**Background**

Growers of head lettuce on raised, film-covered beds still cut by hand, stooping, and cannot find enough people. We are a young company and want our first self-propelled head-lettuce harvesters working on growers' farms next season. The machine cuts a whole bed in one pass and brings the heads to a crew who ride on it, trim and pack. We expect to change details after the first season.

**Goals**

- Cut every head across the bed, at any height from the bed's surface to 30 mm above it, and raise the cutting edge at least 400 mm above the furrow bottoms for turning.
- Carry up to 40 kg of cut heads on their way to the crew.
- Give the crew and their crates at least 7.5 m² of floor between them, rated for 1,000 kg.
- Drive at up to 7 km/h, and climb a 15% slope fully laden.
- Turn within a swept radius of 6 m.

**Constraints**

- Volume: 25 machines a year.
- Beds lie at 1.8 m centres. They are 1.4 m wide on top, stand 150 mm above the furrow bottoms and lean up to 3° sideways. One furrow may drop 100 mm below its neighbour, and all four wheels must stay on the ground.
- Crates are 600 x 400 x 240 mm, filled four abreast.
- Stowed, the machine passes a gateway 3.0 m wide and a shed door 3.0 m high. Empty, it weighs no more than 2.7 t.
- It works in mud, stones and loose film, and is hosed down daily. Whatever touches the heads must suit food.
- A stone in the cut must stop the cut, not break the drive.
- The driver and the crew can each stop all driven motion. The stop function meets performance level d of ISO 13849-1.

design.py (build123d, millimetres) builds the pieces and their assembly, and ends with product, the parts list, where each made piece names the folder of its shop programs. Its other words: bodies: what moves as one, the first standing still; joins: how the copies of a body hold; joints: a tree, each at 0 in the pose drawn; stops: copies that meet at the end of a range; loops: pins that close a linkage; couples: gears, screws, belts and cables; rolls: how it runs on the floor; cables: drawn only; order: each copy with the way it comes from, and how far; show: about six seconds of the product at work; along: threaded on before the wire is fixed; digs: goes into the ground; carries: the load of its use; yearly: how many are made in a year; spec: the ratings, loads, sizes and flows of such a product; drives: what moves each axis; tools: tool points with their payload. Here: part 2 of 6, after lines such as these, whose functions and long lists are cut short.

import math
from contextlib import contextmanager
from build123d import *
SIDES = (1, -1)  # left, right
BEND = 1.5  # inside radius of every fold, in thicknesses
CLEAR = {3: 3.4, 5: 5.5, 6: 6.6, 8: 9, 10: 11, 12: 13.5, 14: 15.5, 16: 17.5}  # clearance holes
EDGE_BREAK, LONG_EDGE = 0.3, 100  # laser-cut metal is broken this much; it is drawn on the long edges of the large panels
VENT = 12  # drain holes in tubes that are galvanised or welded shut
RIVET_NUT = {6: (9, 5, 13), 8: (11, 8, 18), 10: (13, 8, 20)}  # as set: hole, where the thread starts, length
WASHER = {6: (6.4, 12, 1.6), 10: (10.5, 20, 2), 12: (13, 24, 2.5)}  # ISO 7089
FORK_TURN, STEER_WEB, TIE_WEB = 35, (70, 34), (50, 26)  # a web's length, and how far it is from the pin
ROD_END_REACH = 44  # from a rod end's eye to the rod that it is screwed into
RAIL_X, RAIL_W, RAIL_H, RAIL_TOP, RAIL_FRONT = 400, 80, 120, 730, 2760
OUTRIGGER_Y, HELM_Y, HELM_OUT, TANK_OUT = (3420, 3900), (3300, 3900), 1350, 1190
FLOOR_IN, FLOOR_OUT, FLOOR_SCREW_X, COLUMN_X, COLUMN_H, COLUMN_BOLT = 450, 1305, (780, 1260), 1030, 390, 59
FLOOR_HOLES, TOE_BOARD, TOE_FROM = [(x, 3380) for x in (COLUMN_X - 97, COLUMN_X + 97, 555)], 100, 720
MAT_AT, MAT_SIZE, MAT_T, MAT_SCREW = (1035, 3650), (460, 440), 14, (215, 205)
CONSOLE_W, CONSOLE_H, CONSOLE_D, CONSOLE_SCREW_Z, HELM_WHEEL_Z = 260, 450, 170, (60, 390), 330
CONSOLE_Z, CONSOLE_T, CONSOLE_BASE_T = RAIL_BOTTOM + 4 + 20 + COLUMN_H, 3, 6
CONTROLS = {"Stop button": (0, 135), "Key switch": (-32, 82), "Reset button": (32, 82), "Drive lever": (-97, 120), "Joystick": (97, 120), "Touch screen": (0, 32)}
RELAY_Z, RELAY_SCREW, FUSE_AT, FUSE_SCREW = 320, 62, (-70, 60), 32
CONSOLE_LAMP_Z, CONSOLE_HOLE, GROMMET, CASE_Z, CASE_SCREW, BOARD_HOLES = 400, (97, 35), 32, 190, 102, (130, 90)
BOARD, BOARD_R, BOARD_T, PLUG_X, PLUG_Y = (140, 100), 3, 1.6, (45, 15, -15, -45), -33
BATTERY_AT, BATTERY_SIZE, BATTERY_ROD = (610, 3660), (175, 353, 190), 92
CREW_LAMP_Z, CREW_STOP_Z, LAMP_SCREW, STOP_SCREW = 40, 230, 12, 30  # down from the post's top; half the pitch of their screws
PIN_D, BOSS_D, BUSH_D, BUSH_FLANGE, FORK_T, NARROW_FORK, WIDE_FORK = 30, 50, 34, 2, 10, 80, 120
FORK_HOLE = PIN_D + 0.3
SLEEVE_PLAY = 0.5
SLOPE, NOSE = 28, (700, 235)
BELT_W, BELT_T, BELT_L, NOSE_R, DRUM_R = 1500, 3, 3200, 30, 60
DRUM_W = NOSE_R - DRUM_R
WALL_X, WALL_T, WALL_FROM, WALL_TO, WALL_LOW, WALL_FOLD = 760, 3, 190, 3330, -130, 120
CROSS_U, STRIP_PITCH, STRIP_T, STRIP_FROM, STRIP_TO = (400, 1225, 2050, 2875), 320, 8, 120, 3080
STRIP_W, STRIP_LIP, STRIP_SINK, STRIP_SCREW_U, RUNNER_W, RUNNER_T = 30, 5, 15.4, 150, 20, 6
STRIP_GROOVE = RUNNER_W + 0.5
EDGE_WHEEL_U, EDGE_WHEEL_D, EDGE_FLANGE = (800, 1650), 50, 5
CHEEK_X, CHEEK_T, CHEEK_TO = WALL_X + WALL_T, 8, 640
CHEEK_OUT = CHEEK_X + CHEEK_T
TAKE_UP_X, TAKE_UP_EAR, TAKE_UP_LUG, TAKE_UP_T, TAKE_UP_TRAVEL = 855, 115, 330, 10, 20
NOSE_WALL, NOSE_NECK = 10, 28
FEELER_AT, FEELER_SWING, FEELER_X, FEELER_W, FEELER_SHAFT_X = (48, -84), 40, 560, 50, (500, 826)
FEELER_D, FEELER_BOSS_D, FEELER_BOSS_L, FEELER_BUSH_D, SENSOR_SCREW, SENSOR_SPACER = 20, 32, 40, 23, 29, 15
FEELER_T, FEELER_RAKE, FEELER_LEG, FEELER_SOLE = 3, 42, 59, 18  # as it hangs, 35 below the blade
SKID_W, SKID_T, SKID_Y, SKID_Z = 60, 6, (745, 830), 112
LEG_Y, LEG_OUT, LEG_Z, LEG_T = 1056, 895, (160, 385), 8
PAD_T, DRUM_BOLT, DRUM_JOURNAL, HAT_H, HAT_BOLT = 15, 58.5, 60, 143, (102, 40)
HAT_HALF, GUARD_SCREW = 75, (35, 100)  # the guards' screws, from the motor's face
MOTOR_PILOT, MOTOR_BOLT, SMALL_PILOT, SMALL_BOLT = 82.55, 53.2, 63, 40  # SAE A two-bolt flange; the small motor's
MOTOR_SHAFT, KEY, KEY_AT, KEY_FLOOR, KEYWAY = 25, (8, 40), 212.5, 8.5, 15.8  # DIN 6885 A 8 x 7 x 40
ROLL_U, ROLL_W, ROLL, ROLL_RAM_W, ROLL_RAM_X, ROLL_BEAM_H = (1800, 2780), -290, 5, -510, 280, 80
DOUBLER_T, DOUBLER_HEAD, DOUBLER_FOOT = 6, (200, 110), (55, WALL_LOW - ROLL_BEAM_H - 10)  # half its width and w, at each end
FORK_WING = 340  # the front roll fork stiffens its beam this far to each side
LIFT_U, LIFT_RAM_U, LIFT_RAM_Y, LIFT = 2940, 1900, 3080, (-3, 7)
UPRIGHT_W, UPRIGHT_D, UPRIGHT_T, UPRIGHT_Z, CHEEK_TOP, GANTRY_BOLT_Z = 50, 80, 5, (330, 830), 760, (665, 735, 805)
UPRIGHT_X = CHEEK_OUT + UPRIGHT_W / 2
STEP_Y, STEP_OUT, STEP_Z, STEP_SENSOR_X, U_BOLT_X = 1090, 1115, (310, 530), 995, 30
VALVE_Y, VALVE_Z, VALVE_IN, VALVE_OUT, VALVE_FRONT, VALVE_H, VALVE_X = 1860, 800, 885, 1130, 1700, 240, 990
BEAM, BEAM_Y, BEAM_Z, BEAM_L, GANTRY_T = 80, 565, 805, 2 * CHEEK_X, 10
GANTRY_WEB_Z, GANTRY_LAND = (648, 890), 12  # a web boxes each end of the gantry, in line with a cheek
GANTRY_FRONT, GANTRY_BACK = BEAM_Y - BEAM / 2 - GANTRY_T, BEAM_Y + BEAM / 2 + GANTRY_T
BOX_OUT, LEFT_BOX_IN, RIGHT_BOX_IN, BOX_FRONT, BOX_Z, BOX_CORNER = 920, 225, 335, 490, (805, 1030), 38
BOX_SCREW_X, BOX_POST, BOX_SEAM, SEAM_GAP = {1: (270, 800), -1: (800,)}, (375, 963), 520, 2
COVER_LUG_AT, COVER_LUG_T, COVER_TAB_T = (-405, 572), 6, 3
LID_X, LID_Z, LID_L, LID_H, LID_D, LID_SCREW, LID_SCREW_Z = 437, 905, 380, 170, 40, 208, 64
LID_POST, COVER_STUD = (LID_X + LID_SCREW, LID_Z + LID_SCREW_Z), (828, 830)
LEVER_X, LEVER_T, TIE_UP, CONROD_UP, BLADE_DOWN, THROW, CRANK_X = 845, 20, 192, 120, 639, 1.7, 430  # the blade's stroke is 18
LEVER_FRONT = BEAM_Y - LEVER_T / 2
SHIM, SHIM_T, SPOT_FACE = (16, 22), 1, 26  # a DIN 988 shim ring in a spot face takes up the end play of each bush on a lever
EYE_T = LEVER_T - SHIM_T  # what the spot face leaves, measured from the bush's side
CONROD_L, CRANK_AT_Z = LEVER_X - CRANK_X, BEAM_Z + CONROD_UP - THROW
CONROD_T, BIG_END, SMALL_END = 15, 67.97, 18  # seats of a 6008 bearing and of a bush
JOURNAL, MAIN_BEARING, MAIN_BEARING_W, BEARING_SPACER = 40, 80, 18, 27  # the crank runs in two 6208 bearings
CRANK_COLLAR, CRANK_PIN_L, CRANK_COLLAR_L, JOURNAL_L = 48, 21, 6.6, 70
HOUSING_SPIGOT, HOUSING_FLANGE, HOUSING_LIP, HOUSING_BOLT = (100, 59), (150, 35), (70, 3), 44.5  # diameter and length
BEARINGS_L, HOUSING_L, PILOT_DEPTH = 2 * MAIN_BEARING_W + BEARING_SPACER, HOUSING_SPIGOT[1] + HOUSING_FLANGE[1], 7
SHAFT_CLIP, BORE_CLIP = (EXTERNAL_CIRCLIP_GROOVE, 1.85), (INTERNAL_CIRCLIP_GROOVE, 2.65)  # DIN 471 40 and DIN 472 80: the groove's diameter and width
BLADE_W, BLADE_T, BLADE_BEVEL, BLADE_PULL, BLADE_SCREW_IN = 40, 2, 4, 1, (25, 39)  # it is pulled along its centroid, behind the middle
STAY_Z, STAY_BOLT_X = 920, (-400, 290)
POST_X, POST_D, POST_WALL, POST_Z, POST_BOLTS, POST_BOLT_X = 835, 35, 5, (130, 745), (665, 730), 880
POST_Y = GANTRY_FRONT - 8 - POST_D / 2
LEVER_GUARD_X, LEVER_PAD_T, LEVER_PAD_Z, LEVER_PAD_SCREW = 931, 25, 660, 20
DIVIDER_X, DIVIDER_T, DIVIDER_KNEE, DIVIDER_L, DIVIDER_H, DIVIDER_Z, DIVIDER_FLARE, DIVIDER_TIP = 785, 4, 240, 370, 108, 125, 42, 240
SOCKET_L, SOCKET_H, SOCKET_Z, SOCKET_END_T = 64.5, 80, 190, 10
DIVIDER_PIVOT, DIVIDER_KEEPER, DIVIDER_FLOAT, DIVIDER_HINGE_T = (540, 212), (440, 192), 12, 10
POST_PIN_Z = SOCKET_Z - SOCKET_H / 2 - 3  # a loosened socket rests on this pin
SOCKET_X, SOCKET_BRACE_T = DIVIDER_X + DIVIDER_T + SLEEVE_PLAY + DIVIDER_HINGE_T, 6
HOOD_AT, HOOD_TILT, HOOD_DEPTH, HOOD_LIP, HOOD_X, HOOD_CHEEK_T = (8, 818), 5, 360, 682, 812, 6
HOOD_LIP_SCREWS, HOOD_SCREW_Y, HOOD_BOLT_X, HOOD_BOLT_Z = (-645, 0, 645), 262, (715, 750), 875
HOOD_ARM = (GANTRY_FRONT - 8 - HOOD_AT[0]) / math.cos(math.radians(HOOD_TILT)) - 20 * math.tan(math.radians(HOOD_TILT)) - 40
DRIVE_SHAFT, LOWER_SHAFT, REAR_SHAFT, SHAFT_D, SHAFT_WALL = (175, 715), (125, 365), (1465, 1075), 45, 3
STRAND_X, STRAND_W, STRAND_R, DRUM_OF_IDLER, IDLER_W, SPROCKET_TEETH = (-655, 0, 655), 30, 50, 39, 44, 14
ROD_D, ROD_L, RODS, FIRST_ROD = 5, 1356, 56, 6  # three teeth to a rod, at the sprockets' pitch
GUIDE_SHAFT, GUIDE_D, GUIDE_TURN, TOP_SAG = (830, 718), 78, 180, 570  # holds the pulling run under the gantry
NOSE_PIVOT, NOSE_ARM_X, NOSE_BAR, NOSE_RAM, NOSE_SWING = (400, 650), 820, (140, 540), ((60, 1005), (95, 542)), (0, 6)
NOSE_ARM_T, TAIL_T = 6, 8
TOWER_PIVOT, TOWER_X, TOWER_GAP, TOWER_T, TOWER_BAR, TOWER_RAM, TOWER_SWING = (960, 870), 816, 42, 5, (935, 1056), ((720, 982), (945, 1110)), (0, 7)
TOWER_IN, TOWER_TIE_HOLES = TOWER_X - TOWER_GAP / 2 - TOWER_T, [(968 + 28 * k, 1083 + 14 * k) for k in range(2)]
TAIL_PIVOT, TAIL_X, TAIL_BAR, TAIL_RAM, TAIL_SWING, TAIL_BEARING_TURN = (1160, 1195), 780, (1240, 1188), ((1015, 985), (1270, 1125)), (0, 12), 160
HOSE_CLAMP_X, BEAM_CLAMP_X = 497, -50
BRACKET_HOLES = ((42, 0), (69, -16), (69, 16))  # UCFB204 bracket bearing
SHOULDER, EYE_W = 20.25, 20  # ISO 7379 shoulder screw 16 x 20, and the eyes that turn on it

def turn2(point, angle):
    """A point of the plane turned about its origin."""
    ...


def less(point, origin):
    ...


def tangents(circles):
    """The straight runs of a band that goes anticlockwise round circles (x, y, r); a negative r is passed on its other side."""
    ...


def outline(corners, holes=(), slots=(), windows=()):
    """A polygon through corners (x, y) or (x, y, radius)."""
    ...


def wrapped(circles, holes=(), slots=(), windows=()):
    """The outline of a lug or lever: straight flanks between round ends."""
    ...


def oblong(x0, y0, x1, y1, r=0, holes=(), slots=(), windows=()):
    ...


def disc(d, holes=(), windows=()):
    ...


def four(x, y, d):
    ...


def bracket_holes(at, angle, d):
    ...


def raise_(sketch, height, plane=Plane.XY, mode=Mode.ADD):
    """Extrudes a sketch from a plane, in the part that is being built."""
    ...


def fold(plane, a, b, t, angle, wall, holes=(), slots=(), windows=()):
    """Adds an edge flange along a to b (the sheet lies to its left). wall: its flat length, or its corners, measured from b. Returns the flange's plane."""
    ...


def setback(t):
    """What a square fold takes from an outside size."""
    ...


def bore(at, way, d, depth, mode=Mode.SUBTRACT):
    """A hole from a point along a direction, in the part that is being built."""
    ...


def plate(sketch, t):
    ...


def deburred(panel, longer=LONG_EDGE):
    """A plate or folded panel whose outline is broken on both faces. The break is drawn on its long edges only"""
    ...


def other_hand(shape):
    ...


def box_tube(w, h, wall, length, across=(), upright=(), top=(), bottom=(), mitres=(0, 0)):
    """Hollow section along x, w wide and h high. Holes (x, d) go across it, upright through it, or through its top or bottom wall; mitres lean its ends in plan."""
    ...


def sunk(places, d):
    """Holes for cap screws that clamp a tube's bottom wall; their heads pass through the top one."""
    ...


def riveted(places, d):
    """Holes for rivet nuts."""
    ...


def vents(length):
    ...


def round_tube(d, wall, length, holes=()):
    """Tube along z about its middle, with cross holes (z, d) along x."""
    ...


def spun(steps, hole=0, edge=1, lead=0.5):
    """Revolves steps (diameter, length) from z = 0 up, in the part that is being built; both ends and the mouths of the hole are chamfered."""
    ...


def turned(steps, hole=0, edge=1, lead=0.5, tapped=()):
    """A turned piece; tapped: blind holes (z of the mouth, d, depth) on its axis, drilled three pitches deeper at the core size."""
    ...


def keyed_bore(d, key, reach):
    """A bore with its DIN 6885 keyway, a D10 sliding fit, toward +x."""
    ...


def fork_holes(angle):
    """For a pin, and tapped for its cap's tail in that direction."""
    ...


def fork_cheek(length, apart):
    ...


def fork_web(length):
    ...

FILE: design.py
def helm_floor_panel():
    t = 4
    ahead, behind = HELM_Y[0] - 52, HELM_Y[1] + 39 - setback(t)
    holes = [(x, y, CLEAR[8]) for x in FLOOR_SCREW_X for y in HELM_Y] + [(*p, GROMMET) for p in FLOOR_HOLES]
    holes += [(COLUMN_X + s * COLUMN_BOLT, HELM_Y[0], CLEAR[10]) for s in SIDES] + [(BATTERY_AT[0] + s * BATTERY_ROD, BATTERY_AT[1], CLEAR[8]) for s in SIDES]
    holes += [(MAT_AT[0] + x, MAT_AT[1] + y, d) for x, y, d in four(*MAT_SCREW, CLEAR[6])]
    with BuildPart() as floor:
        raise_(oblong(0, ahead - HELM_Y[0], FLOOR_OUT - FLOOR_IN, behind - HELM_Y[0], holes=[(x - FLOOR_IN, y - HELM_Y[0], d) for x, y, d in holes]), t)
        for y, way in ((ahead, 1), (behind, -1)):
            fold(Plane.XY, *[(x - FLOOR_IN, y - HELM_Y[0]) for x in (TOE_FROM, FLOOR_OUT)[::way]], t, 90, TOE_BOARD - setback(t))
    return floor.part


def make_helm_floor():
    return deburred(helm_floor_panel())


def make_battery_strap():
    t, long = 3, BATTERY_SIZE[1] / 2
    with BuildPart() as strap:
        raise_(oblong(-BATTERY_ROD - 14, -30, BATTERY_ROD + 14, 30, 8, [(s * BATTERY_ROD, 0, CLEAR[8]) for s in SIDES]), t)
        raise_(oblong(-20, -long, 20, long), t)
        for s in SIDES:
            fold(Plane.XY, (s * 20, s * long), (-s * 20, s * long), t, -90, 25)
    return strap.part


def make_battery_lid():
    t, half, long = 2, BATTERY_ROD + 20, BATTERY_SIZE[1] / 2 + 20
    with BuildPart() as lid:
        raise_(oblong(-half, -long, half, long, holes=[(s * BATTERY_ROD, 0, CLEAR[8]) for s in SIDES]), t)
        for s in SIDES:
            fold(Plane.XY, (s * half, -s * long), (s * half, s * long), t, -90, 70)
    return lid.part


def make_helm_column():
    return box_tube(80, 80, 4, COLUMN_H)


def make_column_plate():
    return plate(oblong(-76, -50, 76, 50, 10, [(0, 0, VENT), *[(s * COLUMN_BOLT, 0, CLEAR[10]) for s in SIDES]]), 10)


def make_console():
    """Front and sides; with its base and top welded in it is a box that the driver can hold on by."""
    t = CONSOLE_T
    half, deep = CONSOLE_W / 2 - setback(t), CONSOLE_D - setback(t)
    with BuildPart() as console:  # the front wall lies on XY, its outside down
        screwed = [(s * x, z, CLEAR[6]) for x, z in ((CASE_SCREW, CASE_Z), (RELAY_SCREW, RELAY_Z), (LAMP_SCREW, CONSOLE_LAMP_Z)) for s in SIDES]
        raise_(oblong(-half, 0, half, CONSOLE_H, holes=[*screwed, (-90, CONSOLE_LAMP_Z - 20, GROMMET)]), t)
        for s, a, b in ((1, (half, 0), (half, CONSOLE_H)), (-1, (-half, CONSOLE_H), (-half, 0))):
            fold(Plane.XY, a, b, t, 90, deep, [(CONSOLE_H - z if s > 0 else z, deep - 15, RIVET_NUT[6][0]) for z in CONSOLE_SCREW_Z])
    return console.part


def console_end(holes, t):
    """Fits inside the console; about the column's axis."""
    half, ahead, r = CONSOLE_W / 2 - CONSOLE_T, CONSOLE_T - CONSOLE_D / 2, BEND * CONSOLE_T + 0.5
    return plate(outline([(-half, ahead, r), (half, ahead, r), (half, CONSOLE_D / 2), (-half, CONSOLE_D / 2)], holes), t)


def make_console_base():
    return console_end(four(*CONSOLE_HOLE, GROMMET) + [(s * COLUMN_BOLT, 0, CLEAR[10]) for s in SIDES], CONSOLE_BASE_T)


def make_console_top():
    return console_end([(x, y - CONSOLE_D / 2, 22.3) for x, y in CONTROLS.values()], CONSOLE_T)


def make_console_panel():
    t = 3
    half = CONSOLE_W / 2 - BEND * t
    with BuildPart() as panel:
        steering = [(0, HELM_WHEEL_Z, 45), *[(x, HELM_WHEEL_Z + z, d) for x, z, d in four(29, 29, CLEAR[10])]]
        supply = [(0, 60, 22.3), *[(-FUSE_AT[0], FUSE_AT[1] + s * FUSE_SCREW, CLEAR[6]) for s in SIDES]]  # isolator, main fuse
        raise_(oblong(-half, 0, half, CONSOLE_H, holes=steering + supply), t)
        for s, a, b in ((1, (half, 0), (half, CONSOLE_H)), (-1, (-half, CONSOLE_H), (-half, 0))):
            fold(Plane.XY, a, b, t, 90, 30, [(CONSOLE_H - z if s > 0 else z, 15, CLEAR[6]) for z in CONSOLE_SCREW_Z])
    return panel.part


def make_controller_board():
    w, h = BOARD[0] / 2, BOARD[1] / 2
    return plate(oblong(-w, -h, w, h, BOARD_R, four(BOARD_HOLES[0] / 2, BOARD_HOLES[1] / 2, 3.2)), BOARD_T)


# ---------------------------------------------------------------- cradle
CRADLE_FROM, CRADLE_TO = ROLL_U[0] - 45, LIFT_U + 50


def make_cradle_arm():
    return box_tube(60, 80, 5, CRADLE_TO - CRADLE_FROM, across=[(LIFT_U - (CRADLE_FROM + CRADLE_TO) / 2, BOSS_D)])


def make_cradle_bar():
    return box_tube(60, 80, 5, 2 * RAIL_X - 60, across=[(0, BOSS_D)], upright=vents(2 * RAIL_X - 60))


def make_roll_ram_lug():
    return plate(wrapped([(0, 0, 28), (45, ROLL_W - ROLL_RAM_W + 28, 0), (-45, ROLL_W - ROLL_RAM_W + 28, 0)], [(0, 0, 30.3)]), 10)


def make_roll_beam():
    return box_tube(NARROW_FORK, ROLL_BEAM_H, 6, 2 * CHEEK_X)


def make_roll_fork():
    return plate(wrapped([(0, 0, 38), (70, WALL_LOW - 10 - ROLL_W, 0), (-70, WALL_LOW - 10 - ROLL_W, 0)], fork_holes(90)), FORK_T)


def winged_fork(foot, holes):
    top = WALL_LOW - 10 - ROLL_W
    wing = [(75, 45, 80), (FORK_WING, top - 60, 10), (FORK_WING, top, 10)]
    return plate(outline([*foot, *wing, *[(-x, w, r) for x, w, r in wing[::-1]]], holes), FORK_T)


def make_front_roll_fork():
    return winged_fork([(s * 28, -38, 30) for s in (-1, 1)], fork_holes(90))


def make_roll_horn():
    down = ROLL_RAM_W - ROLL_W
    return winged_fork([(s * 18, down - 20, 16) for s in (-1, 1)], [(0, 0, FORK_HOLE), (0, down, 12)])


def make_wall_doubler():
    """Hangs a roll beam's end on the whole depth of a wall; its hole vents the beam."""
    (wide, top), (narrow, low) = DOUBLER_HEAD, DOUBLER_FOOT
    return plate(outline([(-narrow, low, 10), (narrow, low, 10), (wide, top, 30), (-wide, top, 30)], [(0, low + 24, VENT)]), DOUBLER_T)


# ---------------------------------------------------------------- conveyor
BELT_PATH = [(0, 0, NOSE_R), (BELT_L, DRUM_W, DRUM_R)]


def edge_wheel_w(u):
    """An edge wheel's axis lies this far down, under the belt's returning run."""
    (u0, w0), (u1, w1) = tangents([(x, y, r + BELT_T + EDGE_WHEEL_D / 2) for x, y, r in BELT_PATH])[0]
    return w0 + (w1 - w0) * (u - u0) / (u1 - u0)


def wall_panel():
    t, low = WALL_T, WALL_LOW + setback(WALL_T)
    with BuildPart() as wall:
        holes = [(u, edge_wheel_w(u), 30.3) for u in EDGE_WHEEL_U] + [(BELT_L, DRUM_W + s * DRUM_BOLT, CLEAR[14]) for s in SIDES]
        raise_(oblong(WALL_FROM, low, WALL_TO, WALL_FOLD, holes=holes, slots=[(BELT_L + 100, DRUM_W, 200, 44, 0)]), t)
        length = WALL_TO - WALL_FROM
        fold(Plane.XY, (WALL_FROM, low), (WALL_TO, low), t, -90, 30)
        flare = fold(Plane.XY, (WALL_TO, WALL_FOLD), (WALL_FROM, WALL_FOLD), t, 45, 78)
        rim = fold(flare, (length, 78), (0, 78), t, 45, 35)
        fold(rim, (length, 35), (0, 35), t, 90, 18)
    return wall.part


def make_left_wall():
    return deburred(wall_panel())


def make_right_wall():
    return other_hand(make_left_wall())


def make_wall_nose():
    """Carries the wall's face on along the cheek, down to the belt's nose."""
    low = NOSE_R + BELT_T + 7
    return plate(outline([(-50, low, 5), (WALL_FROM, low), (WALL_FROM, WALL_FOLD), (-15, WALL_FOLD, 5)]), WALL_T)


def make_conveyor_bar():
    return box_tube(40, 40, 3, 2 * WALL_X)


def make_strip_runner():
    with BuildPart() as runner:
        block(-RUNNER_W / 2, RUNNER_W / 2, STRIP_FROM, STRIP_TO, 0, RUNNER_T)
        hollow(6, 0, RUNNER_T, (0, STRIP_SCREW_U))
    return runner.part


def make_slide_strip():
    """A channel that caps its runner. One screw holds its lower end, so that it is free to grow."""
    with BuildPart() as strip:
        block(-STRIP_W / 2, STRIP_W / 2, STRIP_FROM, STRIP_TO, -STRIP_T - STRIP_LIP, 0)
        block(-STRIP_GROOVE / 2, STRIP_GROOVE / 2, STRIP_FROM, STRIP_TO, -STRIP_T - STRIP_LIP, -STRIP_T, mode=Mode.SUBTRACT)
        with Locations((0, STRIP_SCREW_U, 0)):
            CounterSinkHole(CLEAR[6] / 2, STRIP_SINK / 2, counter_sink_angle=90)
    return strip.part


def nose_cheek_blank():
    back, top = GANTRY_BACK - NOSE[0], CHEEK_TOP - NOSE[1]
    sloped = lambda u, w, *r: (*turn2((u, w), SLOPE), *r)
    keel, guide = [less((y, SKID_Z + SKID_T), NOSE) for y in SKID_Y], less(GUIDE_SHAFT, NOSE)
    ear = [(back + 160, guide[1] - 110, 30), (guide[0] + 40, guide[1] - 35, 20), (guide[0] + 40, top, 20)]
    corners = [(back, 45), sloped(-55, 30), sloped(-55, -40, 10), (*keel[0], 12), (*keel[1], 12), sloped(150, -125, 20), sloped(CHEEK_TO, -125, 10), sloped(CHEEK_TO, 112, 10), sloped(165, 112, 20), *ear, (back, top)]
    slots = [(*sloped(-40, 0), 80, NOSE_NECK + 2, SLOPE), (*sloped(BRACKET_HOLES[0][0] / 2, 0), BRACKET_HOLES[0][0], CLEAR[8], SLOPE)]
    slots += [(*sloped(u - TAKE_UP_TRAVEL / 2, w), TAKE_UP_TRAVEL, CLEAR[8], SLOPE) for u, w in BRACKET_HOLES[1:]]
    holes = [(*sloped(*FEELER_AT), FEELER_BOSS_D + 0.3), *[(*sloped(FEELER_AT[0] + s * SENSOR_SCREW, FEELER_AT[1]), 6) for s in SIDES], *bracket_holes(guide, GUIDE_TURN, CLEAR[8])]
    return plate(outline(corners, holes, slots), CHEEK_T)


def make_nose_cheek():
    return deburred(nose_cheek_blank())


def make_skid():
    """The head is parked on its two skids.."""
    t, half, sole = SKID_T, SKID_W / 2, SKID_Y[1] - SKID_Y[0]
    run, rise = LEG_Y - SKID_Y[1], LEG_Z[0] - SKID_Z - t
    with BuildPart() as skid:
        raise_(oblong(-half, 0, half, sole), t)
        fold(Plane.XY, (-half, 0), (half, 0), t, 30, 60)
        fold(Plane.XY, (half, sole), (-half, sole), t, round(math.degrees(math.atan2(rise, run + LEG_T - 1)), 2), math.hypot(run, rise) + 15)
    return skid.part


def make_skid_leg():
    out = LEG_OUT - CHEEK_OUT
    return plate(outline([(0, LEG_Z[0]), (out, LEG_Z[0], 8), (out, LEG_Z[1], 8), (0, LEG_Z[1])]), LEG_T)


def make_upright():
    middle = sum(UPRIGHT_Z) / 2
    return box_tube(UPRIGHT_W, UPRIGHT_D, UPRIGHT_T, UPRIGHT_Z[1] - UPRIGHT_Z[0], **sunk([z - middle for z in GANTRY_BOLT_Z], 12))


def make_take_up_slide():
    t, out = TAKE_UP_T, TAKE_UP_X - CHEEK_OUT
    with BuildPart() as slide:
        raise_(outline([(-36, -34, 20), (TAKE_UP_EAR - setback(t), -34), (TAKE_UP_EAR - setback(t), 34), (-36, 34, 20)], [(0, 0, NOSE_NECK + 1), *bracket_holes((0, 0), 0, CLEAR[8])]), t)
        fold(Plane.XY, (TAKE_UP_EAR - setback(t), -34), (TAKE_UP_EAR - setback(t), 34), t, 90, [(0, 0), (68, 0), (52, out - setback(t) + 19, 12), (16, out - setback(t) + 19, 12)], [(34, out - setback(t), 12)])
    return slide.part


def make_take_up_lug():
    out = TAKE_UP_X - CHEEK_OUT
    return plate(outline([(0, -115), (out + 35, -115, 10), (out + 35, 30, 10), (0, 30)], [(out, 0, CLEAR[12])]), 8)


def make_nose_roller_tube():
    return round_tube(2 * NOSE_R, NOSE_WALL, BELT_W)


def make_nose_stub():
    """Its neck reaches up to the bearing's ring, so that the journal is hardly bent."""
    neck = CHEEK_OUT + TAKE_UP_T + 1.5 - BELT_W / 2 - 5
    return turned([(2 * (NOSE_R - NOSE_WALL) - 0.4, 25), (2 * NOSE_R, 5), (NOSE_NECK, neck), (19.98, 33.5)])


def make_drum_tube():
    return round_tube(2 * DRUM_R - 6, 3, BELT_W)


def make_drum_lagging():
    return round_tube(2 * DRUM_R, 2.95, BELT_W - 20)


def make_drum_disc():
    return plate(disc(2 * DRUM_R - 12.4, [(0, 0, 40.3), (0, 37, 8)]), 8)


def make_idle_stub():
    return turned([(40, 130), (29.98, DRUM_JOURNAL)])


def make_drive_stub():
    with BuildPart() as stub:
        spun([(40, 130), (29.98, DRUM_JOURNAL), (MOTOR_SHAFT - 0.02, KEY[1] + 5)])
        with BuildSketch(Plane.YZ.offset(KEY_FLOOR)):
            with Locations((0, KEY_AT)):
                SlotOverall(KEY[1], KEY[0], rotation=90)
        extrude(amount=10, mode=Mode.SUBTRACT)
    return stub.part


def make_bearing_pad():
    holes = [(0, s * DRUM_BOLT, 14) for s in SIDES] + four(*HAT_BOLT, 10)
    return plate(oblong(-122, -80, 122, 80, 8, holes, [(100, 0, 200, 44, 0)]), PAD_T)


def make_motor_bracket():
    t, half, high = 5, HAT_HALF - setback(5), HAT_HALF - 3
    drop = HAT_H - 2 * setback(t)
    with BuildPart() as hat:
        raise_(oblong(-half, -high, half, high, holes=[(0, 0, MOTOR_PILOT + 0.3), *[(0, s * MOTOR_BOLT, CLEAR[12]) for s in SIDES]]), t)
        for s in SIDES:
            leg = fold(Plane.XY, (s * half, -s * high), (s * half, s * high), t, -90, drop, [(high, z - setback(t), RIVET_NUT[6][0]) for z in GUARD_SCREW])
            fold(leg, (2 * high, drop), (0, drop), t, 90, 38, [(high + k * HAT_BOLT[1], HAT_BOLT[0] - HAT_HALF - BEND * t, CLEAR[10]) for k in SIDES])
    return hat.part


def make_coupling_guard():
    """One lies on each leg of the motor bracket, and closes an open side to a gap of 3."""
    t = 2
    half, wide, deep, long = HAT_HALF - BEND * t, HAT_H - 15, 2 * HAT_HALF - BEND * t, HAT_H - 2
    with BuildPart() as guard:
        raise_(outline([(-15, -wide, 5), (half, -wide), (half, 0), (-15, 0, 5)], [(0, -z, CLEAR[6]) for z in GUARD_SCREW]), t)
        fold(Plane.XY, (half, -wide), (half, 0), t, -90, [(0, 0), (wide, 0), (wide, 3), (long, 3), (long, deep, 5), (0, deep, 5)])
    return guard.part


def make_edge_wheel():
    return turned([(EDGE_WHEEL_D, EYE_W - EDGE_FLANGE), (EDGE_WHEEL_D + 16, EDGE_FLANGE)], 16.2)  # its flange guides the belt's edge


def make_feeler():
    """A strip that trails on the bed, about the middle of its sole's front edge."""
    t, half = FEELER_T, FEELER_W / 2
    with BuildPart() as feeler:
        raise_(oblong(-half, 0, half, FEELER_SOLE), t)
        fold(Plane.XY, (-half, 0), (half, 0), t, FEELER_RAKE, FEELER_LEG)
        fold(Plane.XY, (half, FEELER_SOLE), (-half, FEELER_SOLE), t, 20, [(0, 0), (FEELER_W, 0), (FEELER_W, 70, 15), (0, 70, 15)])
    return feeler.part


def make_feeler_hub():
    with BuildPart() as hub:  # slides along the shaft to suit the bed
        spun([(FEELER_BOSS_D, FEELER_W)], FEELER_D + 0.1)
        bore((0, 0, FEELER_W / 2), (1, 0, 0), 6, FEELER_BOSS_D / 2)
    return hub.part


def make_feeler_boss():
    return turned([(FEELER_BOSS_D, FEELER_BOSS_L)], FEELER_BUSH_D)


def make_feeler_shaft():
    with BuildPart() as shaft:  # bright bar h9
        Cylinder((FEELER_D - 0.05) / 2, FEELER_SHAFT_X[1] - FEELER_SHAFT_X[0])
    return shaft.part


def make_feeler_stop():
    """Its slots end the swing on the sensor's spacers, so that the sensor takes no load.."""
    play = math.degrees(0.5 / SENSOR_SCREW)
    with BuildSketch() as stop:
        add(disc(84, [(0, 0, FEELER_D + 0.3)]))
        for start in (0, 180):
            SlotArc(Edge.make_circle(SENSOR_SCREW, start_angle=start - FEELER_SWING + play, end_angle=start - play), 13, mode=Mode.SUBTRACT)
    return plate(stop.sketch, 5)


def make_sensor_spacer():
    return turned([(12, SENSOR_SPACER)], 6.5, edge=0.5, lead=0)


def make_step_bar():
    return box_tube(40, 40, 3, STEP_OUT - 20 - CHEEK_OUT, mitres=(0, 45))


def make_step_post():
    return box_tube(40, 40, 3, STEP_Z[1] - STEP_Z[0] - 40, mitres=(-45, 45))


def make_sensor_plate():
    return plate(oblong(-48, -38, 48, 150, 6, four(U_BOLT_X, 23, CLEAR[6]) + [(0, y, CLEAR[6]) for y in (60, 130)]), 6)


def make_valve_shelf():
    t, out, half = 6, VALVE_OUT - 2 - CHEEK_X - setback(6), VALVE_H / 2 - 20
    with BuildPart() as shelf:
        raise_(outline([(0, -half + 25), (100, -half), (out, -half), (out, half), (0, half)], [(VALVE_X - CHEEK_X + x, z, d) for x, z, d in four(70, 60, CLEAR[8])]), t)
        fold(Plane.XY, (out, -half), (out, half), t, 90, 60, [(half + s * 60, 40, 6) for s in SIDES])
    return shelf.part


def make_valve_cover():
    t = 2
    wide, high, deep = VALVE_OUT - VALVE_IN - setback(t), VALVE_H - setback(t), VALVE_Y - VALVE_FRONT + 30
    with BuildPart() as cover:  # its front lies on XY, the outside up
        window = outline([(8, 175, 8), (8, 75, 8), (42, 75, 4), (42, 28, 8), (110, 28, 8), (110, 175, 8)])
        raise_(oblong(0, 0, wide, high, windows=[window]), t)
        fold(Plane.XY, (wide - 2, high), (0, high), t, -90, deep, windows=[oblong(12, 35, 112, 125, 8)])
        fold(Plane.XY, (wide, 0), (wide, high - 2), t, -90, deep, [(high - 2 - VALVE_H / 2 + s * 60, VALVE_Y - 40 - setback(6) - VALVE_FRONT - setback(t), CLEAR[6]) for s in SIDES])
    return cover.part


# ---------------------------------------------------------------- gantry and knife
def make_gantry_beam():
    return box_tube(BEAM, BEAM, 4, BEAM_L, top=riveted([BEAM_CLAMP_X], 6))


def make_gantry_web():
    """Closes the beam's end and ties the front plate to the back plate, so that the draught reaches the upright edgewise.."""
    return plate(oblong(-BEAM / 2, GANTRY_WEB_Z[0] - BEAM_Z, BEAM / 2, GANTRY_WEB_Z[1] - BEAM_Z), GANTRY_T)


def make_gantry_front_plate():
    """About the lever's pivot."""
    up, web = HOOD_BOLT_Z - BEAM_Z, CHEEK_X - GANTRY_LAND - LEVER_X
    holes = [(0, 0, FORK_HOLE), *[(x - LEVER_X, up, 10) for x in HOOD_BOLT_X], *[(POST_BOLT_X - LEVER_X, z - BEAM_Z, 10) for z in POST_BOLTS]]
    return plate(outline([(-165, -32, 5), (web, -32, 20), (web, -160, 8), (58, -160, 10), (58, up + 20, 10), (-165, up + 20, 5)], holes), GANTRY_T)


def back_plate(inner, holes, screws):
    """The back of a box, about the lever's pivot, with tapped holes in its top edge for the cover."""
    left, out, top = inner + 4 - LEVER_X, BOX_OUT - 4 - LEVER_X, BOX_Z[1] - 2 - BEAM_Z
    bolts, web = [(UPRIGHT_X - LEVER_X, z - BEAM_Z, CLEAR[12]) for z in GANTRY_BOLT_Z], CHEEK_X - GANTRY_LAND - LEVER_X
    corners = [(left, -32, 5), (web, -32, 20), (web, -165, 8), (-20, -165, 8), (-20, -45, 10), (out, -45, 8), (out, top - BOX_CORNER, 5), (out - BOX_CORNER, top, 5), (left, top)]
    with BuildPart() as back:
        raise_(outline(corners, [*fork_holes(0), *bolts, *[(x - LEVER_X, z - BEAM_Z, d) for x, z, d in holes]]), GANTRY_T)
        for x in screws:
            bore((x - LEVER_X, top, GANTRY_T / 2), (0, -1, 0), 6, 12)
            bore((x - LEVER_X, top, GANTRY_T / 2), (0, -1, 0), 5, 15)
    return back.part


def make_left_back_plate():
    housing = [(CRANK_X + x, CRANK_AT_Z + z, d) for x, z, d in ((0, 0, HOUSING_SPIGOT[0] + 0.2), *four(HOUSING_BOLT, HOUSING_BOLT, 10))]
    return back_plate(LEFT_BOX_IN, [*housing, (STAY_BOLT_X[1], STAY_Z, 10)], BOX_SCREW_X[1])


def make_right_back_plate():
    return back_plate(RIGHT_BOX_IN, [(-STAY_BOLT_X[0], STAY_Z, 10)], BOX_SCREW_X[-1])


def make_box_end():
    tie = (LEVER_FRONT - EYE_W / 2 - BEAM_Y, TIE_UP - BEAM / 2)
    return plate(oblong(-BEAM / 2 + 8, 0, BEAM / 2, BOX_Z[1] - 4 - BEAM_Z - BEAM / 2, slots=[(tie[0] - 20, tie[1], 40, 42, 0), (-30, 85, 60, 24, 0)]), 4)


def make_cover_post():
    length = GANTRY_BACK - GANTRY_T - BOX_FRONT - 2
    return turned([(16, length)], tapped=[(length, 6, 14)])


def make_cover_stud():
    length = GANTRY_FRONT - BOX_FRONT - 2
    return turned([(16, length)], tapped=[(length, 6, 14)])


def make_cover_lug():
    """Reaches forward from the right back plate, under the screw in the box's top."""
    reach = GANTRY_BACK - GANTRY_T - COVER_LUG_AT[1]
    return plate(outline([(-12, -12, 8), (12, -12, 8), (12, reach), (-12, reach)], [(0, 0, 6)]), COVER_LUG_T)


def make_cover_tab():
    """Doubles the left cover under its screw, beside the cut-out for the hood's arm."""
    return plate(outline([(-9, -22), (12, -22, 10), (12, 32, 10), (-9, 32)], [(0, 0, CLEAR[6])]), COVER_TAB_T)


def box_cover(inner, rear, holes, windows=(), screws=()):
    """A box's front on XY with the outside up; x from the machine's middle, y up from its lower edge."""
    t, back = 2, setback(2)
    left, out, top, deep = inner + back, BOX_OUT - back, BOX_Z[1] - BOX_Z[0] - back, rear - BOX_FRONT - back
    arm = oblong(HOOD_X - 46, -10, HOOD_X + 6, HOOD_BOLT_Z - 8 - BOX_Z[0], 4)
    with BuildPart() as cover:
        corners = [(left, 0), (out, 0), (out, top - BOX_CORNER), (out - BOX_CORNER, top), (left, top)]
        raise_(outline(corners, [(x, z - BOX_Z[0], d) for x, z, d in holes], windows=[arm, *windows]), t)
        fold(Plane.XY, (out, 0), (out, top - BOX_CORNER), t, -90, deep)
        fold(Plane.XY, (out - 1, top - BOX_CORNER + 1), (out - BOX_CORNER + 1, top - 1), t, -90, deep)
        fold(Plane.XY, (out - BOX_CORNER, top), (left, top), t, -90, deep, [(x - left, y - BOX_FRONT - back, CLEAR[6]) for x, y in screws])
        fold(Plane.XY, (left, top - 2), (left, 0), t, -90, 26)
    return cover.part


def left_box_panel():
    window = oblong(LID_X - LID_L / 2 + 30, LID_Z - BOX_Z[0] - 60, LID_X + LID_L / 2 - 30, LID_Z - BOX_Z[0] + 65, 15)
    screws = [(*p, CLEAR[6]) for p in (LID_POST, COVER_STUD, (LID_X + LID_SCREW, LID_Z - LID_SCREW_Z))]
    return box_cover(LEFT_BOX_IN, BOX_SEAM, [(856, 991, 18), (856, 919, 18), *screws], [window])


def make_left_box_cover():
    return deburred(left_box_panel())


def roof_panel():
    """The left box behind its seam: top, corner and outer side."""
    t, deep = 2, GANTRY_BACK + 4 - BOX_SEAM - SEAM_GAP
    length, screw = BOX_OUT - setback(t) - BOX_CORNER - LEFT_BOX_IN, GANTRY_BACK - GANTRY_T / 2 - BOX_SEAM - SEAM_GAP
    with BuildPart() as roof:
        raise_(oblong(0, 0, length, deep, holes=[(x - LEFT_BOX_IN, screw, CLEAR[6]) for x in BOX_SCREW_X[1]]), t)
        corner = fold(Plane.XY, (length, 0), (length, deep), t, -45, BOX_CORNER * math.sqrt(2))
        fold(corner, (deep, BOX_CORNER * math.sqrt(2)), (0, BOX_CORNER * math.sqrt(2)), t, -45, BOX_Z[1] - BOX_Z[0] - setback(t) - BOX_CORNER)
    return roof.part


def make_box_roof():
    return deburred(roof_panel())


def right_box_panel():
    screws = [(-COVER_LUG_AT[0], COVER_LUG_AT[1]), *[(x, GANTRY_BACK - GANTRY_T / 2) for x in BOX_SCREW_X[-1]]]
    return other_hand(box_cover(RIGHT_BOX_IN, GANTRY_BACK + 4, [(856, 991, 18), (*BOX_POST, CLEAR[6])], screws=screws))


def make_right_box_cover():
    return deburred(right_box_panel())

def make_crank_lid():
    t, back = 2, setback(2)
    half, high, deep = LID_L / 2 - back, LID_H / 2 - back, LID_D - back
    with BuildPart() as lid:
        raise_(oblong(-half, -high, half, high), t)
        for s in SIDES:
            fold(Plane.XY, (s * (half - 1), s * high), (-s * (half - 1), s * high), t, -90, deep)
        fold(Plane.XY, (-half, high - 1), (-half, 1 - high), t, -90, deep)
        end = fold(Plane.XY, (half, 1 - high), (half, high - 1), t, -90, deep - back)
        wide, ear = 2 * high - 2, 2 * (high - 1 - LID_SCREW_Z)
        ears = [(0, 0), (wide, 0), (wide, 28, 14), (wide - ear, 28, 14), (wide - ear, 9, 4), (ear, 9, 4), (ear, 28, 14), (0, 28, 14)]
        fold(end, (wide, deep - back), (0, deep - back), t, 90, ears, [(high - 1 + z, LID_SCREW - LID_L / 2 - BEND * t, CLEAR[6]) for z in (-LID_SCREW_Z, LID_SCREW_Z)])
    return lid.part


def make_gantry_stay():
    middle = sum(STAY_BOLT_X) / 2
    return box_tube(40, 40, 3, STAY_BOLT_X[1] - STAY_BOLT_X[0] + 50, **sunk([x - middle for x in STAY_BOLT_X], 10))


def make_boom():
    length = TOWER_PIVOT[0] + 25 - GANTRY_BACK
    return box_tube(40, 60, 4, length, across=[(length / 2 - 25, 16.25)])


def make_tower_ram_lug():
    reach = TOWER_RAM[0][0] - GANTRY_BACK
    return plate(wrapped([(-reach, -62, 0), (0, 0, 18), (-reach, 15, 0)], [(0, 0, 16.3)]), 8)


def lever_blank():
    holes = [(0, 0, BOSS_D + 0.3), *[(0, z, 16) for z in (TIE_UP, CONROD_UP, -BLADE_DOWN)]]
    return plate(wrapped([(0, -BLADE_DOWN, 15), (0, 0, 50), (0, TIE_UP, 22), (0, 0, 50)], holes), LEVER_T)


def make_knife_lever():
    """The eyes of blade and connecting rod are spot-faced on their nuts' sides, so that the plate's rolled thickness sets no play."""
    with BuildPart() as lever:
        add(deburred(lever_blank()))
        bore((0, -BLADE_DOWN, EYE_T), (0, 0, 1), SPOT_FACE, SHIM_T)
        bore((0, CONROD_UP, LEVER_T - EYE_T), (0, 0, -1), SPOT_FACE, SHIM_T)
    return lever.part


def make_lever_cheek():
    return fork_cheek(*TIE_WEB)


def make_lever_web():
    return fork_web(TIE_WEB[0])


TIE_TUBE = 2 * (LEVER_X - ROD_END_REACH - 5)


def make_tie_tube():
    return round_tube(35, 2, TIE_TUBE, [(150, 8)])  # the hole takes a tommy bar


def crank_blank():
    """Journal and collar; the pin is then turned off centre out of the collar's end."""
    return turned([(CRANK_COLLAR, CRANK_PIN_L + CRANK_COLLAR_L), (JOURNAL + 0.01, JOURNAL_L)], MOTOR_SHAFT)


def ring_groove(inner, outer, z, width, x=0):
    """In the part that is being built."""
    raise_(disc(outer, [(0, 0, inner)]), width, Plane((x, 0, z)), Mode.SUBTRACT)


PIN_GROOVE, JOURNAL_GROOVE = CRANK_PIN_L - CONROD_T - SHAFT_CLIP[1], CRANK_PIN_L + CRANK_COLLAR_L + BEARINGS_L


def make_eccentric():
    """The crankshaft. It runs in bearings of its own, and takes only torque from the motor's keyed shaft.."""
    r = (JOURNAL + 0.01) / 2
    with BuildPart() as crank:
        add(crank_blank())
        stock = outline([(r - 1, 0), (CRANK_COLLAR, 0), (CRANK_COLLAR, CRANK_PIN_L), (r, CRANK_PIN_L), (r, 1)])
        revolve(Plane.XZ * Pos(THROW, 0) * stock, Axis((THROW, 0, 0), (0, 0, 1)), mode=Mode.SUBTRACT)
        for z, x in ((PIN_GROOVE, THROW), (JOURNAL_GROOVE, 0)):
            ring_groove(SHAFT_CLIP[0], CRANK_COLLAR, z, SHAFT_CLIP[1], x)
        raise_(keyed_bore(MOTOR_SHAFT, KEY[0], KEYWAY), CRANK_PIN_L + CRANK_COLLAR_L + JOURNAL_L, mode=Mode.SUBTRACT)
    return crank.part


HOUSING_SEATS = [(MOTOR_PILOT + 0.05, PILOT_DEPTH), (MAIN_BEARING - 0.01, HOUSING_L - HOUSING_LIP[1])]  # diameter, and depth from the motor's face
HOUSING_GROOVE = HOUSING_LIP[1] + BEARINGS_L


def housing_blank():
    return turned([(HOUSING_SPIGOT[0] - 0.04, HOUSING_SPIGOT[1]), HOUSING_FLANGE], HOUSING_LIP[0])


def make_crank_housing():
    """Its spigot centres it in the back plate."""
    with BuildPart() as housing:
        add(housing_blank())
        for (d, depth), mouth in zip(HOUSING_SEATS, (HOUSING_L, HOUSING_L - PILOT_DEPTH)):
            bore((0, 0, HOUSING_L), (0, 0, -1), d, depth)
            chamfer(housing.edges().filter_by(GeomType.CIRCLE).sort_by_distance((d / 2, 0, mouth))[0], 0.5)
        ring_groove(HOUSING_LIP[0], BORE_CLIP[0], HOUSING_GROOVE, BORE_CLIP[1])
        for x, y, d in four(HOUSING_BOLT, HOUSING_BOLT, CLEAR[10]):
            bore((x, y, HOUSING_L), (0, 0, -1), d, HOUSING_FLANGE[1])
        for s in SIDES:
            bore((s * MOTOR_BOLT, 0, HOUSING_L), (0, 0, -1), 12, 20)
            bore((s * MOTOR_BOLT, 0, HOUSING_L), (0, 0, -1), 10.2, 26)
    return housing.part


def make_bearing_spacer():
    return turned([(CRANK_COLLAR, BEARING_SPACER)], JOURNAL + 0.2, edge=0.5)


def make_connecting_rod():
    return plate(wrapped([(0, 0, 46), (75, -54, -40), (CONROD_L, 0, 18), (75, 54, -40)], [(0, 0, BIG_END), (CONROD_L, 0, SMALL_END)]), CONROD_T)


def make_blade_holder():
    """An eye with a tongue; the blade lies under the tongue, in line with the eye's pin, so that its tension can't turn the holder."""
    under, high = BLADE_T / 2, 15
    with BuildPart() as holder:
        with BuildSketch():
            Circle(under + high)
            add(oblong(-BLADE_SCREW_IN[1] - 7, under, 0, under + high))
            Circle(SMALL_END / 2, mode=Mode.SUBTRACT)
        extrude(amount=CONROD_T)
        for x in BLADE_SCREW_IN:
            bore((-x, under, CONROD_T / 2), (0, 1, 0), 6, high)
    return holder.part


def blade_blank():
    half = LEVER_X - BLADE_SCREW_IN[0] + 8
    return plate(oblong(-half, -BLADE_W / 2, half, BLADE_W / 2, holes=[(s * (LEVER_X - x), BLADE_PULL, 6.2) for s in SIDES for x in BLADE_SCREW_IN]), BLADE_T)


def make_blade():
    """The edge is bevelled from both faces, so that a stem wedges it neither up nor down."""
    with BuildPart() as blade:
        add(blade_blank())
        with BuildSketch(Plane.YZ):
            for face in (0, BLADE_T):
                add(outline([(-BLADE_W / 2, BLADE_T / 2), (-BLADE_W / 2, face), (BLADE_BEVEL - BLADE_W / 2, face)][::-1 if face else 1]))
        extrude(amount=LEVER_X, both=True, mode=Mode.SUBTRACT)
    return blade.part


def make_post_bracket():
    """Its return guards the knife's lever."""
    t, x = 8, POST_BOLT_X - POST_X
    out, pad = LEVER_GUARD_X - POST_X - setback(t), BEAM_Y - GANTRY_FRONT - BEND * t
    with BuildPart() as bracket:
        corners = [(-25, -45, 10), (25, -80, 15), (out, -80), (out, 0), (66, 0, 6), (62, 52, 15), (-25, 52, 15)]
        raise_(outline(corners, [(x, z - 700, CLEAR[10]) for z in POST_BOLTS]), t)
        fold(Plane.XY, (out, -80), (out, 0), t, -90, [(0, 0), (80, 0), (80, 70, 8), (0, 70, 8)], [(40 + s * LEVER_PAD_SCREW, pad, CLEAR[6]) for s in SIDES])
    return bracket.part


def make_right_post_bracket():
    return other_hand(make_post_bracket())


def make_lever_pad():
    """Fills the gap between that return and the swinging lever, to less than a finger."""
    return plate(oblong(-24, -36, 24, 36, 4, [(0, s * LEVER_PAD_SCREW, 6) for s in SIDES]), LEVER_PAD_T)


def make_divider_post():
    """Capped above and open below, so that it drains."""
    return round_tube(POST_D, POST_WALL, POST_Z[1] - POST_Z[0], [(POST_PIN_Z - sum(POST_Z) / 2, 6)])


def divider_panel():
    t, high, length = DIVIDER_T, DIVIDER_H, DIVIDER_L
    with BuildPart() as divider:  # x runs rearward from the knee
        prong = [(0, 0), (6, 0, 100), (295, 15, 3), (295, 24, 3), (15, 26, 3), (15, 34, 3), (250, 54, 30)]  # it ends ahead of the blade
        pins = [(*less(p, (DIVIDER_KNEE, DIVIDER_Z)), CLEAR[10]) for p in (DIVIDER_PIVOT, DIVIDER_KEEPER)]
        raise_(outline([*prong, (300, 66, 30), (length, 90, 5), (length, high), (0, high)], pins), t)
        fold(Plane.XY, (length, high), (12, high), t, 90, 18)
        crest, point = (high - 6, 14), (-18, DIVIDER_TIP - 6)
        tip = fold(Plane.XY, (0, high), (0, 0), t, DIVIDER_FLARE, [(0, 0), (high, 0), (high, 8), crest, point, (-30, DIVIDER_TIP, 4), (-28, DIVIDER_TIP - 50)])
        ridge = math.dist(crest, point)
        fold(tip, crest, point, t, 90, [(0, 0), (ridge, 0), (ridge, 16), (40, 16, 30), (0, 2)])
    return divider.part


def make_left_divider():
    return deburred(divider_panel(), 2 * LONG_EDGE)


def make_right_divider():
    return other_hand(make_left_divider())


def make_divider_socket():
    return box_tube(50, SOCKET_H, 4, SOCKET_L, upright=[(POST_X - SOCKET_X - SOCKET_L / 2, POST_D + 0.5)])


def make_divider_hinge():
    """About the divider's pivot. The slot lets the point rise over a clod, or when the head is set down.."""
    keeper, (y, z) = less(DIVIDER_KEEPER, DIVIDER_PIVOT), less((POST_Y, SOCKET_Z), DIVIDER_PIVOT)
    radius, start = math.hypot(*keeper), math.degrees(math.atan2(keeper[1], keeper[0])) % 360
    play, low, nose = math.degrees(0.25 / radius), z - SOCKET_H / 2, y - 40 - SOCKET_L
    with BuildSketch() as hinge_plate:
        add(outline([(20, 20, 19), (nose, 20, 5), (nose, low, 5), (y + 30, low, 5), (20, -20, 15)], [(0, 0, 16.3)]))
        SlotArc(Edge.make_circle(radius, start_angle=start - DIVIDER_FLOAT + play, end_angle=start - play), 16.45, mode=Mode.SUBTRACT)
    return plate(hinge_plate.sketch, DIVIDER_HINGE_T)


def make_divider_sleeve():
    return turned([(15.95, DIVIDER_HINGE_T + 2 * SLEEVE_PLAY)], 10.5, edge=0.5, lead=0)


def make_socket_end():
    return plate(oblong(-25, -40, 25, 40, 8, [(0, s * 18, 10) for s in SIDES]), SOCKET_END_T)


def make_socket_brace():
    """Stands at 45 degrees from the socket's end to the hinge plate, and sheds leaves past the post."""
    return plate(oblong(0, -SOCKET_H / 2 + 2, SOCKET_L * math.sqrt(2), SOCKET_H / 2 - 2), SOCKET_BRACE_T)


# ---------------------------------------------------------------- hood and rod curtain
def make_hood_front_tube():
    return box_tube(40, 40, 3, 2 * HOOD_X, top=riveted(HOOD_LIP_SCREWS, 6))


def make_hood_arm():
    return box_tube(40, 40, 3, HOOD_ARM, across=riveted([HOOD_SCREW_Y - 40 - HOOD_ARM / 2], 6), mitres=(0, HOOD_TILT))


def make_hood_foot():
    return plate(oblong(HOOD_BOLT_X[0] - 20 - HOOD_X, -85, 6, 18, 5, [(x - HOOD_X, 0, CLEAR[10]) for x in HOOD_BOLT_X]), 8)


def hood_panel():
    t, r, wide = 2, 2 * BEND, HOOD_X - 6
    corners = [(-HOOD_LIP, r), (HOOD_LIP, r), (HOOD_LIP, 42, 3), (wide, 42), (wide, HOOD_DEPTH), (-wide, HOOD_DEPTH), (-wide, 42), (-HOOD_LIP, 42, 3)]
    with BuildPart() as hood:
        raise_(outline(corners, [(s * (HOOD_X - 20), HOOD_SCREW_Y, CLEAR[6]) for s in SIDES]), t)
        fold(Plane.XY, (-HOOD_LIP, r), (HOOD_LIP, r), t, -90, 32, [(HOOD_LIP + x, 20 - r, CLEAR[6]) for x in HOOD_LIP_SCREWS])
        fold(Plane.XY, (HOOD_X - 48, HOOD_DEPTH), (48 - HOOD_X, HOOD_DEPTH), t, -90, 20)
    return hood.part


def make_hood():
    return deburred(hood_panel())


def hood_cheek(holes):
    """Drawn about the drive shaft."""
    t, at = HOOD_CHEEK_T, lambda y, z, *r: (*less((y, z), DRIVE_SHAFT), *r)
    head, foot = (46, 1038), (24, 828)
    corners = [at(10, 690, 30), at(38, 630, 10), at(250, 632, 40), at(395, 572, 35), at(445, 600, 25), at(445, 850, 5), at(196, 832, 8), at(160, 975, 30), at(124, 1044, 12), at(*head), at(*foot), at(32, 827), at(32, 821), at(10, 819)]
    high = math.dist(head, foot)
    with BuildPart() as cheek:
        raise_(outline(corners, [at(*NOSE_PIVOT, 30.3), at(*NOSE_RAM[0], 30.3), *holes]), t)
        fold(Plane.XY, at(*head), at(*foot), t, -90, [(0, 0), (high, 0), (high, 43, 18), (46, 109, 20), (0, 109)])
    return cheek.part


def left_hood_cheek_panel():
    return hood_cheek(bracket_holes((0, 0), 0, CLEAR[8]))


def make_left_hood_cheek():
    return deburred(left_hood_cheek_panel())


def right_hood_cheek_panel():
    return other_hand(hood_cheek([(0, 0, SMALL_PILOT + 0.3), *[(0, s * SMALL_BOLT, CLEAR[8]) for s in SIDES]]))


def make_right_hood_cheek():
    return deburred(right_hood_cheek_panel())


def make_guard_rail():
    return box_tube(30, 30, 2, 2 * HOOD_X)


def nose_arm_blank():
    at = lambda y, z, *r: (*less((y, z), NOSE_PIVOT), *r)
    corners = [at(92, 335, 20), at(160, 335, 20), at(160, 400), at(205, 590, 40), at(432, 618, 25), at(432, 684, 25), at(92, 622, 15), at(92, 575, 8), at(68, 562, 12), at(68, 522, 12), at(92, 508, 8)]
    spare = [at(LOWER_SHAFT[0] + s * 16, LOWER_SHAFT[1] + 69 + k * 27, CLEAR[8]) for s in SIDES for k in (1, 2)]  # for other crops
    return plate(outline(corners, [at(*NOSE_PIVOT, 30.3), at(*NOSE_RAM[1], 30.3), *bracket_holes(less(LOWER_SHAFT, NOSE_PIVOT), 90, CLEAR[8]), *spare]), NOSE_ARM_T)


def make_nose_arm():
    return deburred(nose_arm_blank())


def make_nose_bar():
    return box_tube(30, 30, 2, 2 * NOSE_ARM_X)


def make_tower_plate():
    at = lambda p, d: (*less(p, TOWER_PIVOT), d)
    corners = [(-42, -40, 30), (42, -40, 30), (85, 90, 20), (85, 155, 40), (247, 323, 22), (202, 372, 22), (-48, 267, 30)]
    return plate(outline(corners, [(0, 0, 16.3), at(TOWER_RAM[1], 16.3), at(TAIL_RAM[0], 16.3), at(TAIL_PIVOT, 30.3), *[at(p, CLEAR[6]) for p in TOWER_TIE_HOLES]]), TOWER_T)


def make_tower_web():
    return plate(oblong(-TOWER_GAP / 2, 0, TOWER_GAP / 2, 130), TOWER_T)


def make_apex_boss():
    length = TOWER_GAP + 2 * TOWER_T
    return turned([(30, length)], tapped=[(0, 12, 24)])


def make_tower_bar():
    return box_tube(30, 30, 3, 2 * TOWER_IN, top=riveted([s * HOSE_CLAMP_X for s in SIDES], 6))


def make_tail_plate():
    corners = [(-36, 32, 20), (-30, -36, 20), (95, -105, 25), (322, -162, 25), (346, -100, 25), (128, -22, 30), (112, 32, 10)]
    return plate(outline(corners, [(0, 0, 30.3), (*less(TAIL_RAM[1], TAIL_PIVOT), 30.3), *bracket_holes(less(REAR_SHAFT, TAIL_PIVOT), TAIL_BEARING_TURN, CLEAR[8])]), TAIL_T)


def make_tail_bar():
    return box_tube(40, 40, 3, 2 * TAIL_X, top=riveted([s * HOSE_CLAMP_X for s in SIDES], 6))


SHAFT_END = 40  # from a bearing's seat to the end of its shaft's tube
DRIVE_TUBE = (26 - HOOD_CHEEK_T - HOOD_X, HOOD_X - SHAFT_END)
SPIGOT_D = SHAFT_D - 2 * SHAFT_WALL - 0.4  # enters a raw tube


def make_lower_shaft_tube():
    return round_tube(SHAFT_D, SHAFT_WALL, 2 * (NOSE_ARM_X - SHAFT_END))


def make_rear_shaft_tube():
    return round_tube(SHAFT_D, SHAFT_WALL, 2 * (TAIL_X - SHAFT_END))


def make_guide_shaft_tube():
    return round_tube(SHAFT_D, SHAFT_WALL, 2 * (CHEEK_X - SHAFT_END))


def make_drive_shaft_tube():
    return round_tube(SHAFT_D, SHAFT_WALL, DRIVE_TUBE[1] - DRIVE_TUBE[0], [(x - sum(DRIVE_TUBE) / 2, 6) for x in STRAND_X])


def make_shaft_stub():
    return turned([(SPIGOT_D, 25), (SHAFT_D, 5), (19.98, 33)])


def make_drive_hub():
    with BuildPart() as hub:
        spun([(SPIGOT_D, 25), (SHAFT_D, 15)])
        raise_(keyed_bore(16, 5, 10.3), 40, mode=Mode.SUBTRACT)
    return hub.part


def make_idler():
    flange = 2 * STRAND_R - 7
    with BuildPart() as idler:
        spun([(flange, 6.8), (2 * DRUM_OF_IDLER, STRAND_W + 0.4), (flange, 6.8)], SHAFT_D + 0.4)
        bore((0, 0, IDLER_W / 2), (1, 0, 0), 6, DRUM_OF_IDLER)
    return idler.part


def make_guide_roller():
    """Runs on a strand's back, so it has no flanges.."""
    with BuildPart() as roller:
        spun([(GUIDE_D, IDLER_W)], SHAFT_D + 0.4)
        bore((0, 0, IDLER_W / 2), (1, 0, 0), 6, GUIDE_D / 2)
    return roller.part


def make_sprocket():
    tip = STRAND_R - 4.2
    with BuildPart() as sprocket:
        with BuildSketch():
            Circle(tip)
            Circle(SHAFT_D / 2 + 0.2, mode=Mode.SUBTRACT)
            with PolarLocations(0, SPROCKET_TEETH):
                Polygon((DRUM_OF_IDLER, -4.6), (tip + 1, -7.6), (tip + 1, 7.6), (DRUM_OF_IDLER, 4.6), align=None, mode=Mode.SUBTRACT)
        extrude(amount=25)
        bore((-tip, 0, 12.5), (1, 0, 0), 6, 2 * tip)
    return sprocket.part


def make_curtain_rod():
    with BuildPart() as rod:
        Cylinder(ROD_D / 2, ROD_L)
    return rod.part


# ---------------------------------------------------------------- bought: fasteners
HEXAGON = {6: (10, 4, 5.2), 8: (13, 5.3, 6.8), 10: (16, 6.4, 8.4), 12: (18, 7.5, 10.8), 14: (21, 8.8, 12.8), 16: (24, 10, 14.8)}  # across flats, head, nut
PITCH = {3: 0.5, 4: 0.7, 6: 1, 8: 1.25, 10: 1.5, 12: 1.75, 14: 2, 16: 2, 22: 1.5}


def hexagon(flats, z0, z1, at=Plane.XY, mode=Mode.ADD):
    with BuildSketch() as sketch:
        RegularPolygon(flats / 2, 6, major_radius=False)
    raise_(sketch.sketch, z1 - z0, at.offset(z0), mode)


def block(x0, x1, y0, y1, z0, z1, r=0, mode=Mode.ADD):
    raise_(oblong(x0, y0, x1, y1, r), z1 - z0, Plane.XY.offset(z0), mode)


def drum(d, z0, z1, at=(0, 0), mode=Mode.ADD):
    bore((*at, z0), (0, 0, 1), d, z1 - z0, mode)


def hollow(d, z0, z1, at=(0, 0)):
    drum(d, z0, z1, at, Mode.SUBTRACT)


def make_bolt(d, length):
    with BuildPart() as bolt:
        hexagon(HEXAGON[d][0], 0, HEXAGON[d][1])
        drum(d, -length, 0)
    return bolt.part


def make_nut(d, height=None, flats=None):
    """Without a height: with its nylon insert."""
    flats = flats or HEXAGON[d][0]
    with BuildPart() as nut:
        hexagon(flats, 0, height or HEXAGON[d][2])
        if not height:
            drum(0.9 * flats, 0, HEXAGON[d][2] + 0.3 * d)
        hollow(d, 0, 2 * d)
    return nut.part


def make_washer(d):
    inner, outer, t = WASHER[d]
    return plate(disc(outer, [(0, 0, inner)]), t)


def make_shim_ring():
    return plate(disc(SHIM[1], [(0, 0, SHIM[0] + 0.1)]), SHIM_T)


def make_rivet_nut(d):
    hole, plain, length = RIVET_NUT[d]
    with BuildPart() as nut:
        drum(hole, -length, 0)
        hollow(d + 0.4, -plain, 0)
        hollow(d, -length, 0)
    return nut.part


def make_button_screw(d, length):
    with BuildPart() as screw:
        revolve(Plane.XZ * outline([(0, -length), (d / 2, -length), (d / 2, 0), (0.875 * d, 0), (0.875 * d, 0.1 * d), (0.7 * d, 0.36 * d), (0.38 * d, 0.55 * d), (0, 0.55 * d)]), Axis.Z)
        hexagon(0.6 * d, 0.2 * d, d, mode=Mode.SUBTRACT)
    return screw.part


def make_cap_screw(d, length):
    with BuildPart() as screw:
        drum({3: 5.5, 4: 7, 6: 10, 8: 13, 10: 16, 12: 18}[d], 0, d)
        drum(d, -length, 0)
        hexagon(0.8 * d, d / 2, d, mode=Mode.SUBTRACT)
    return screw.part


def make_countersunk_screw(d, length):
    with BuildPart() as screw:
        revolve(Plane.XZ * outline([(0, -length), (d / 2, -length), (d / 2, -0.62 * d), (1.12 * d, 0), (0, 0)]), Axis.Z)
        hexagon(4, -2.6, 0, mode=Mode.SUBTRACT)
    return screw.part


def make_stud(d, length):
    with BuildPart() as stud:
        drum(d, -length, 0)
    return stud.part
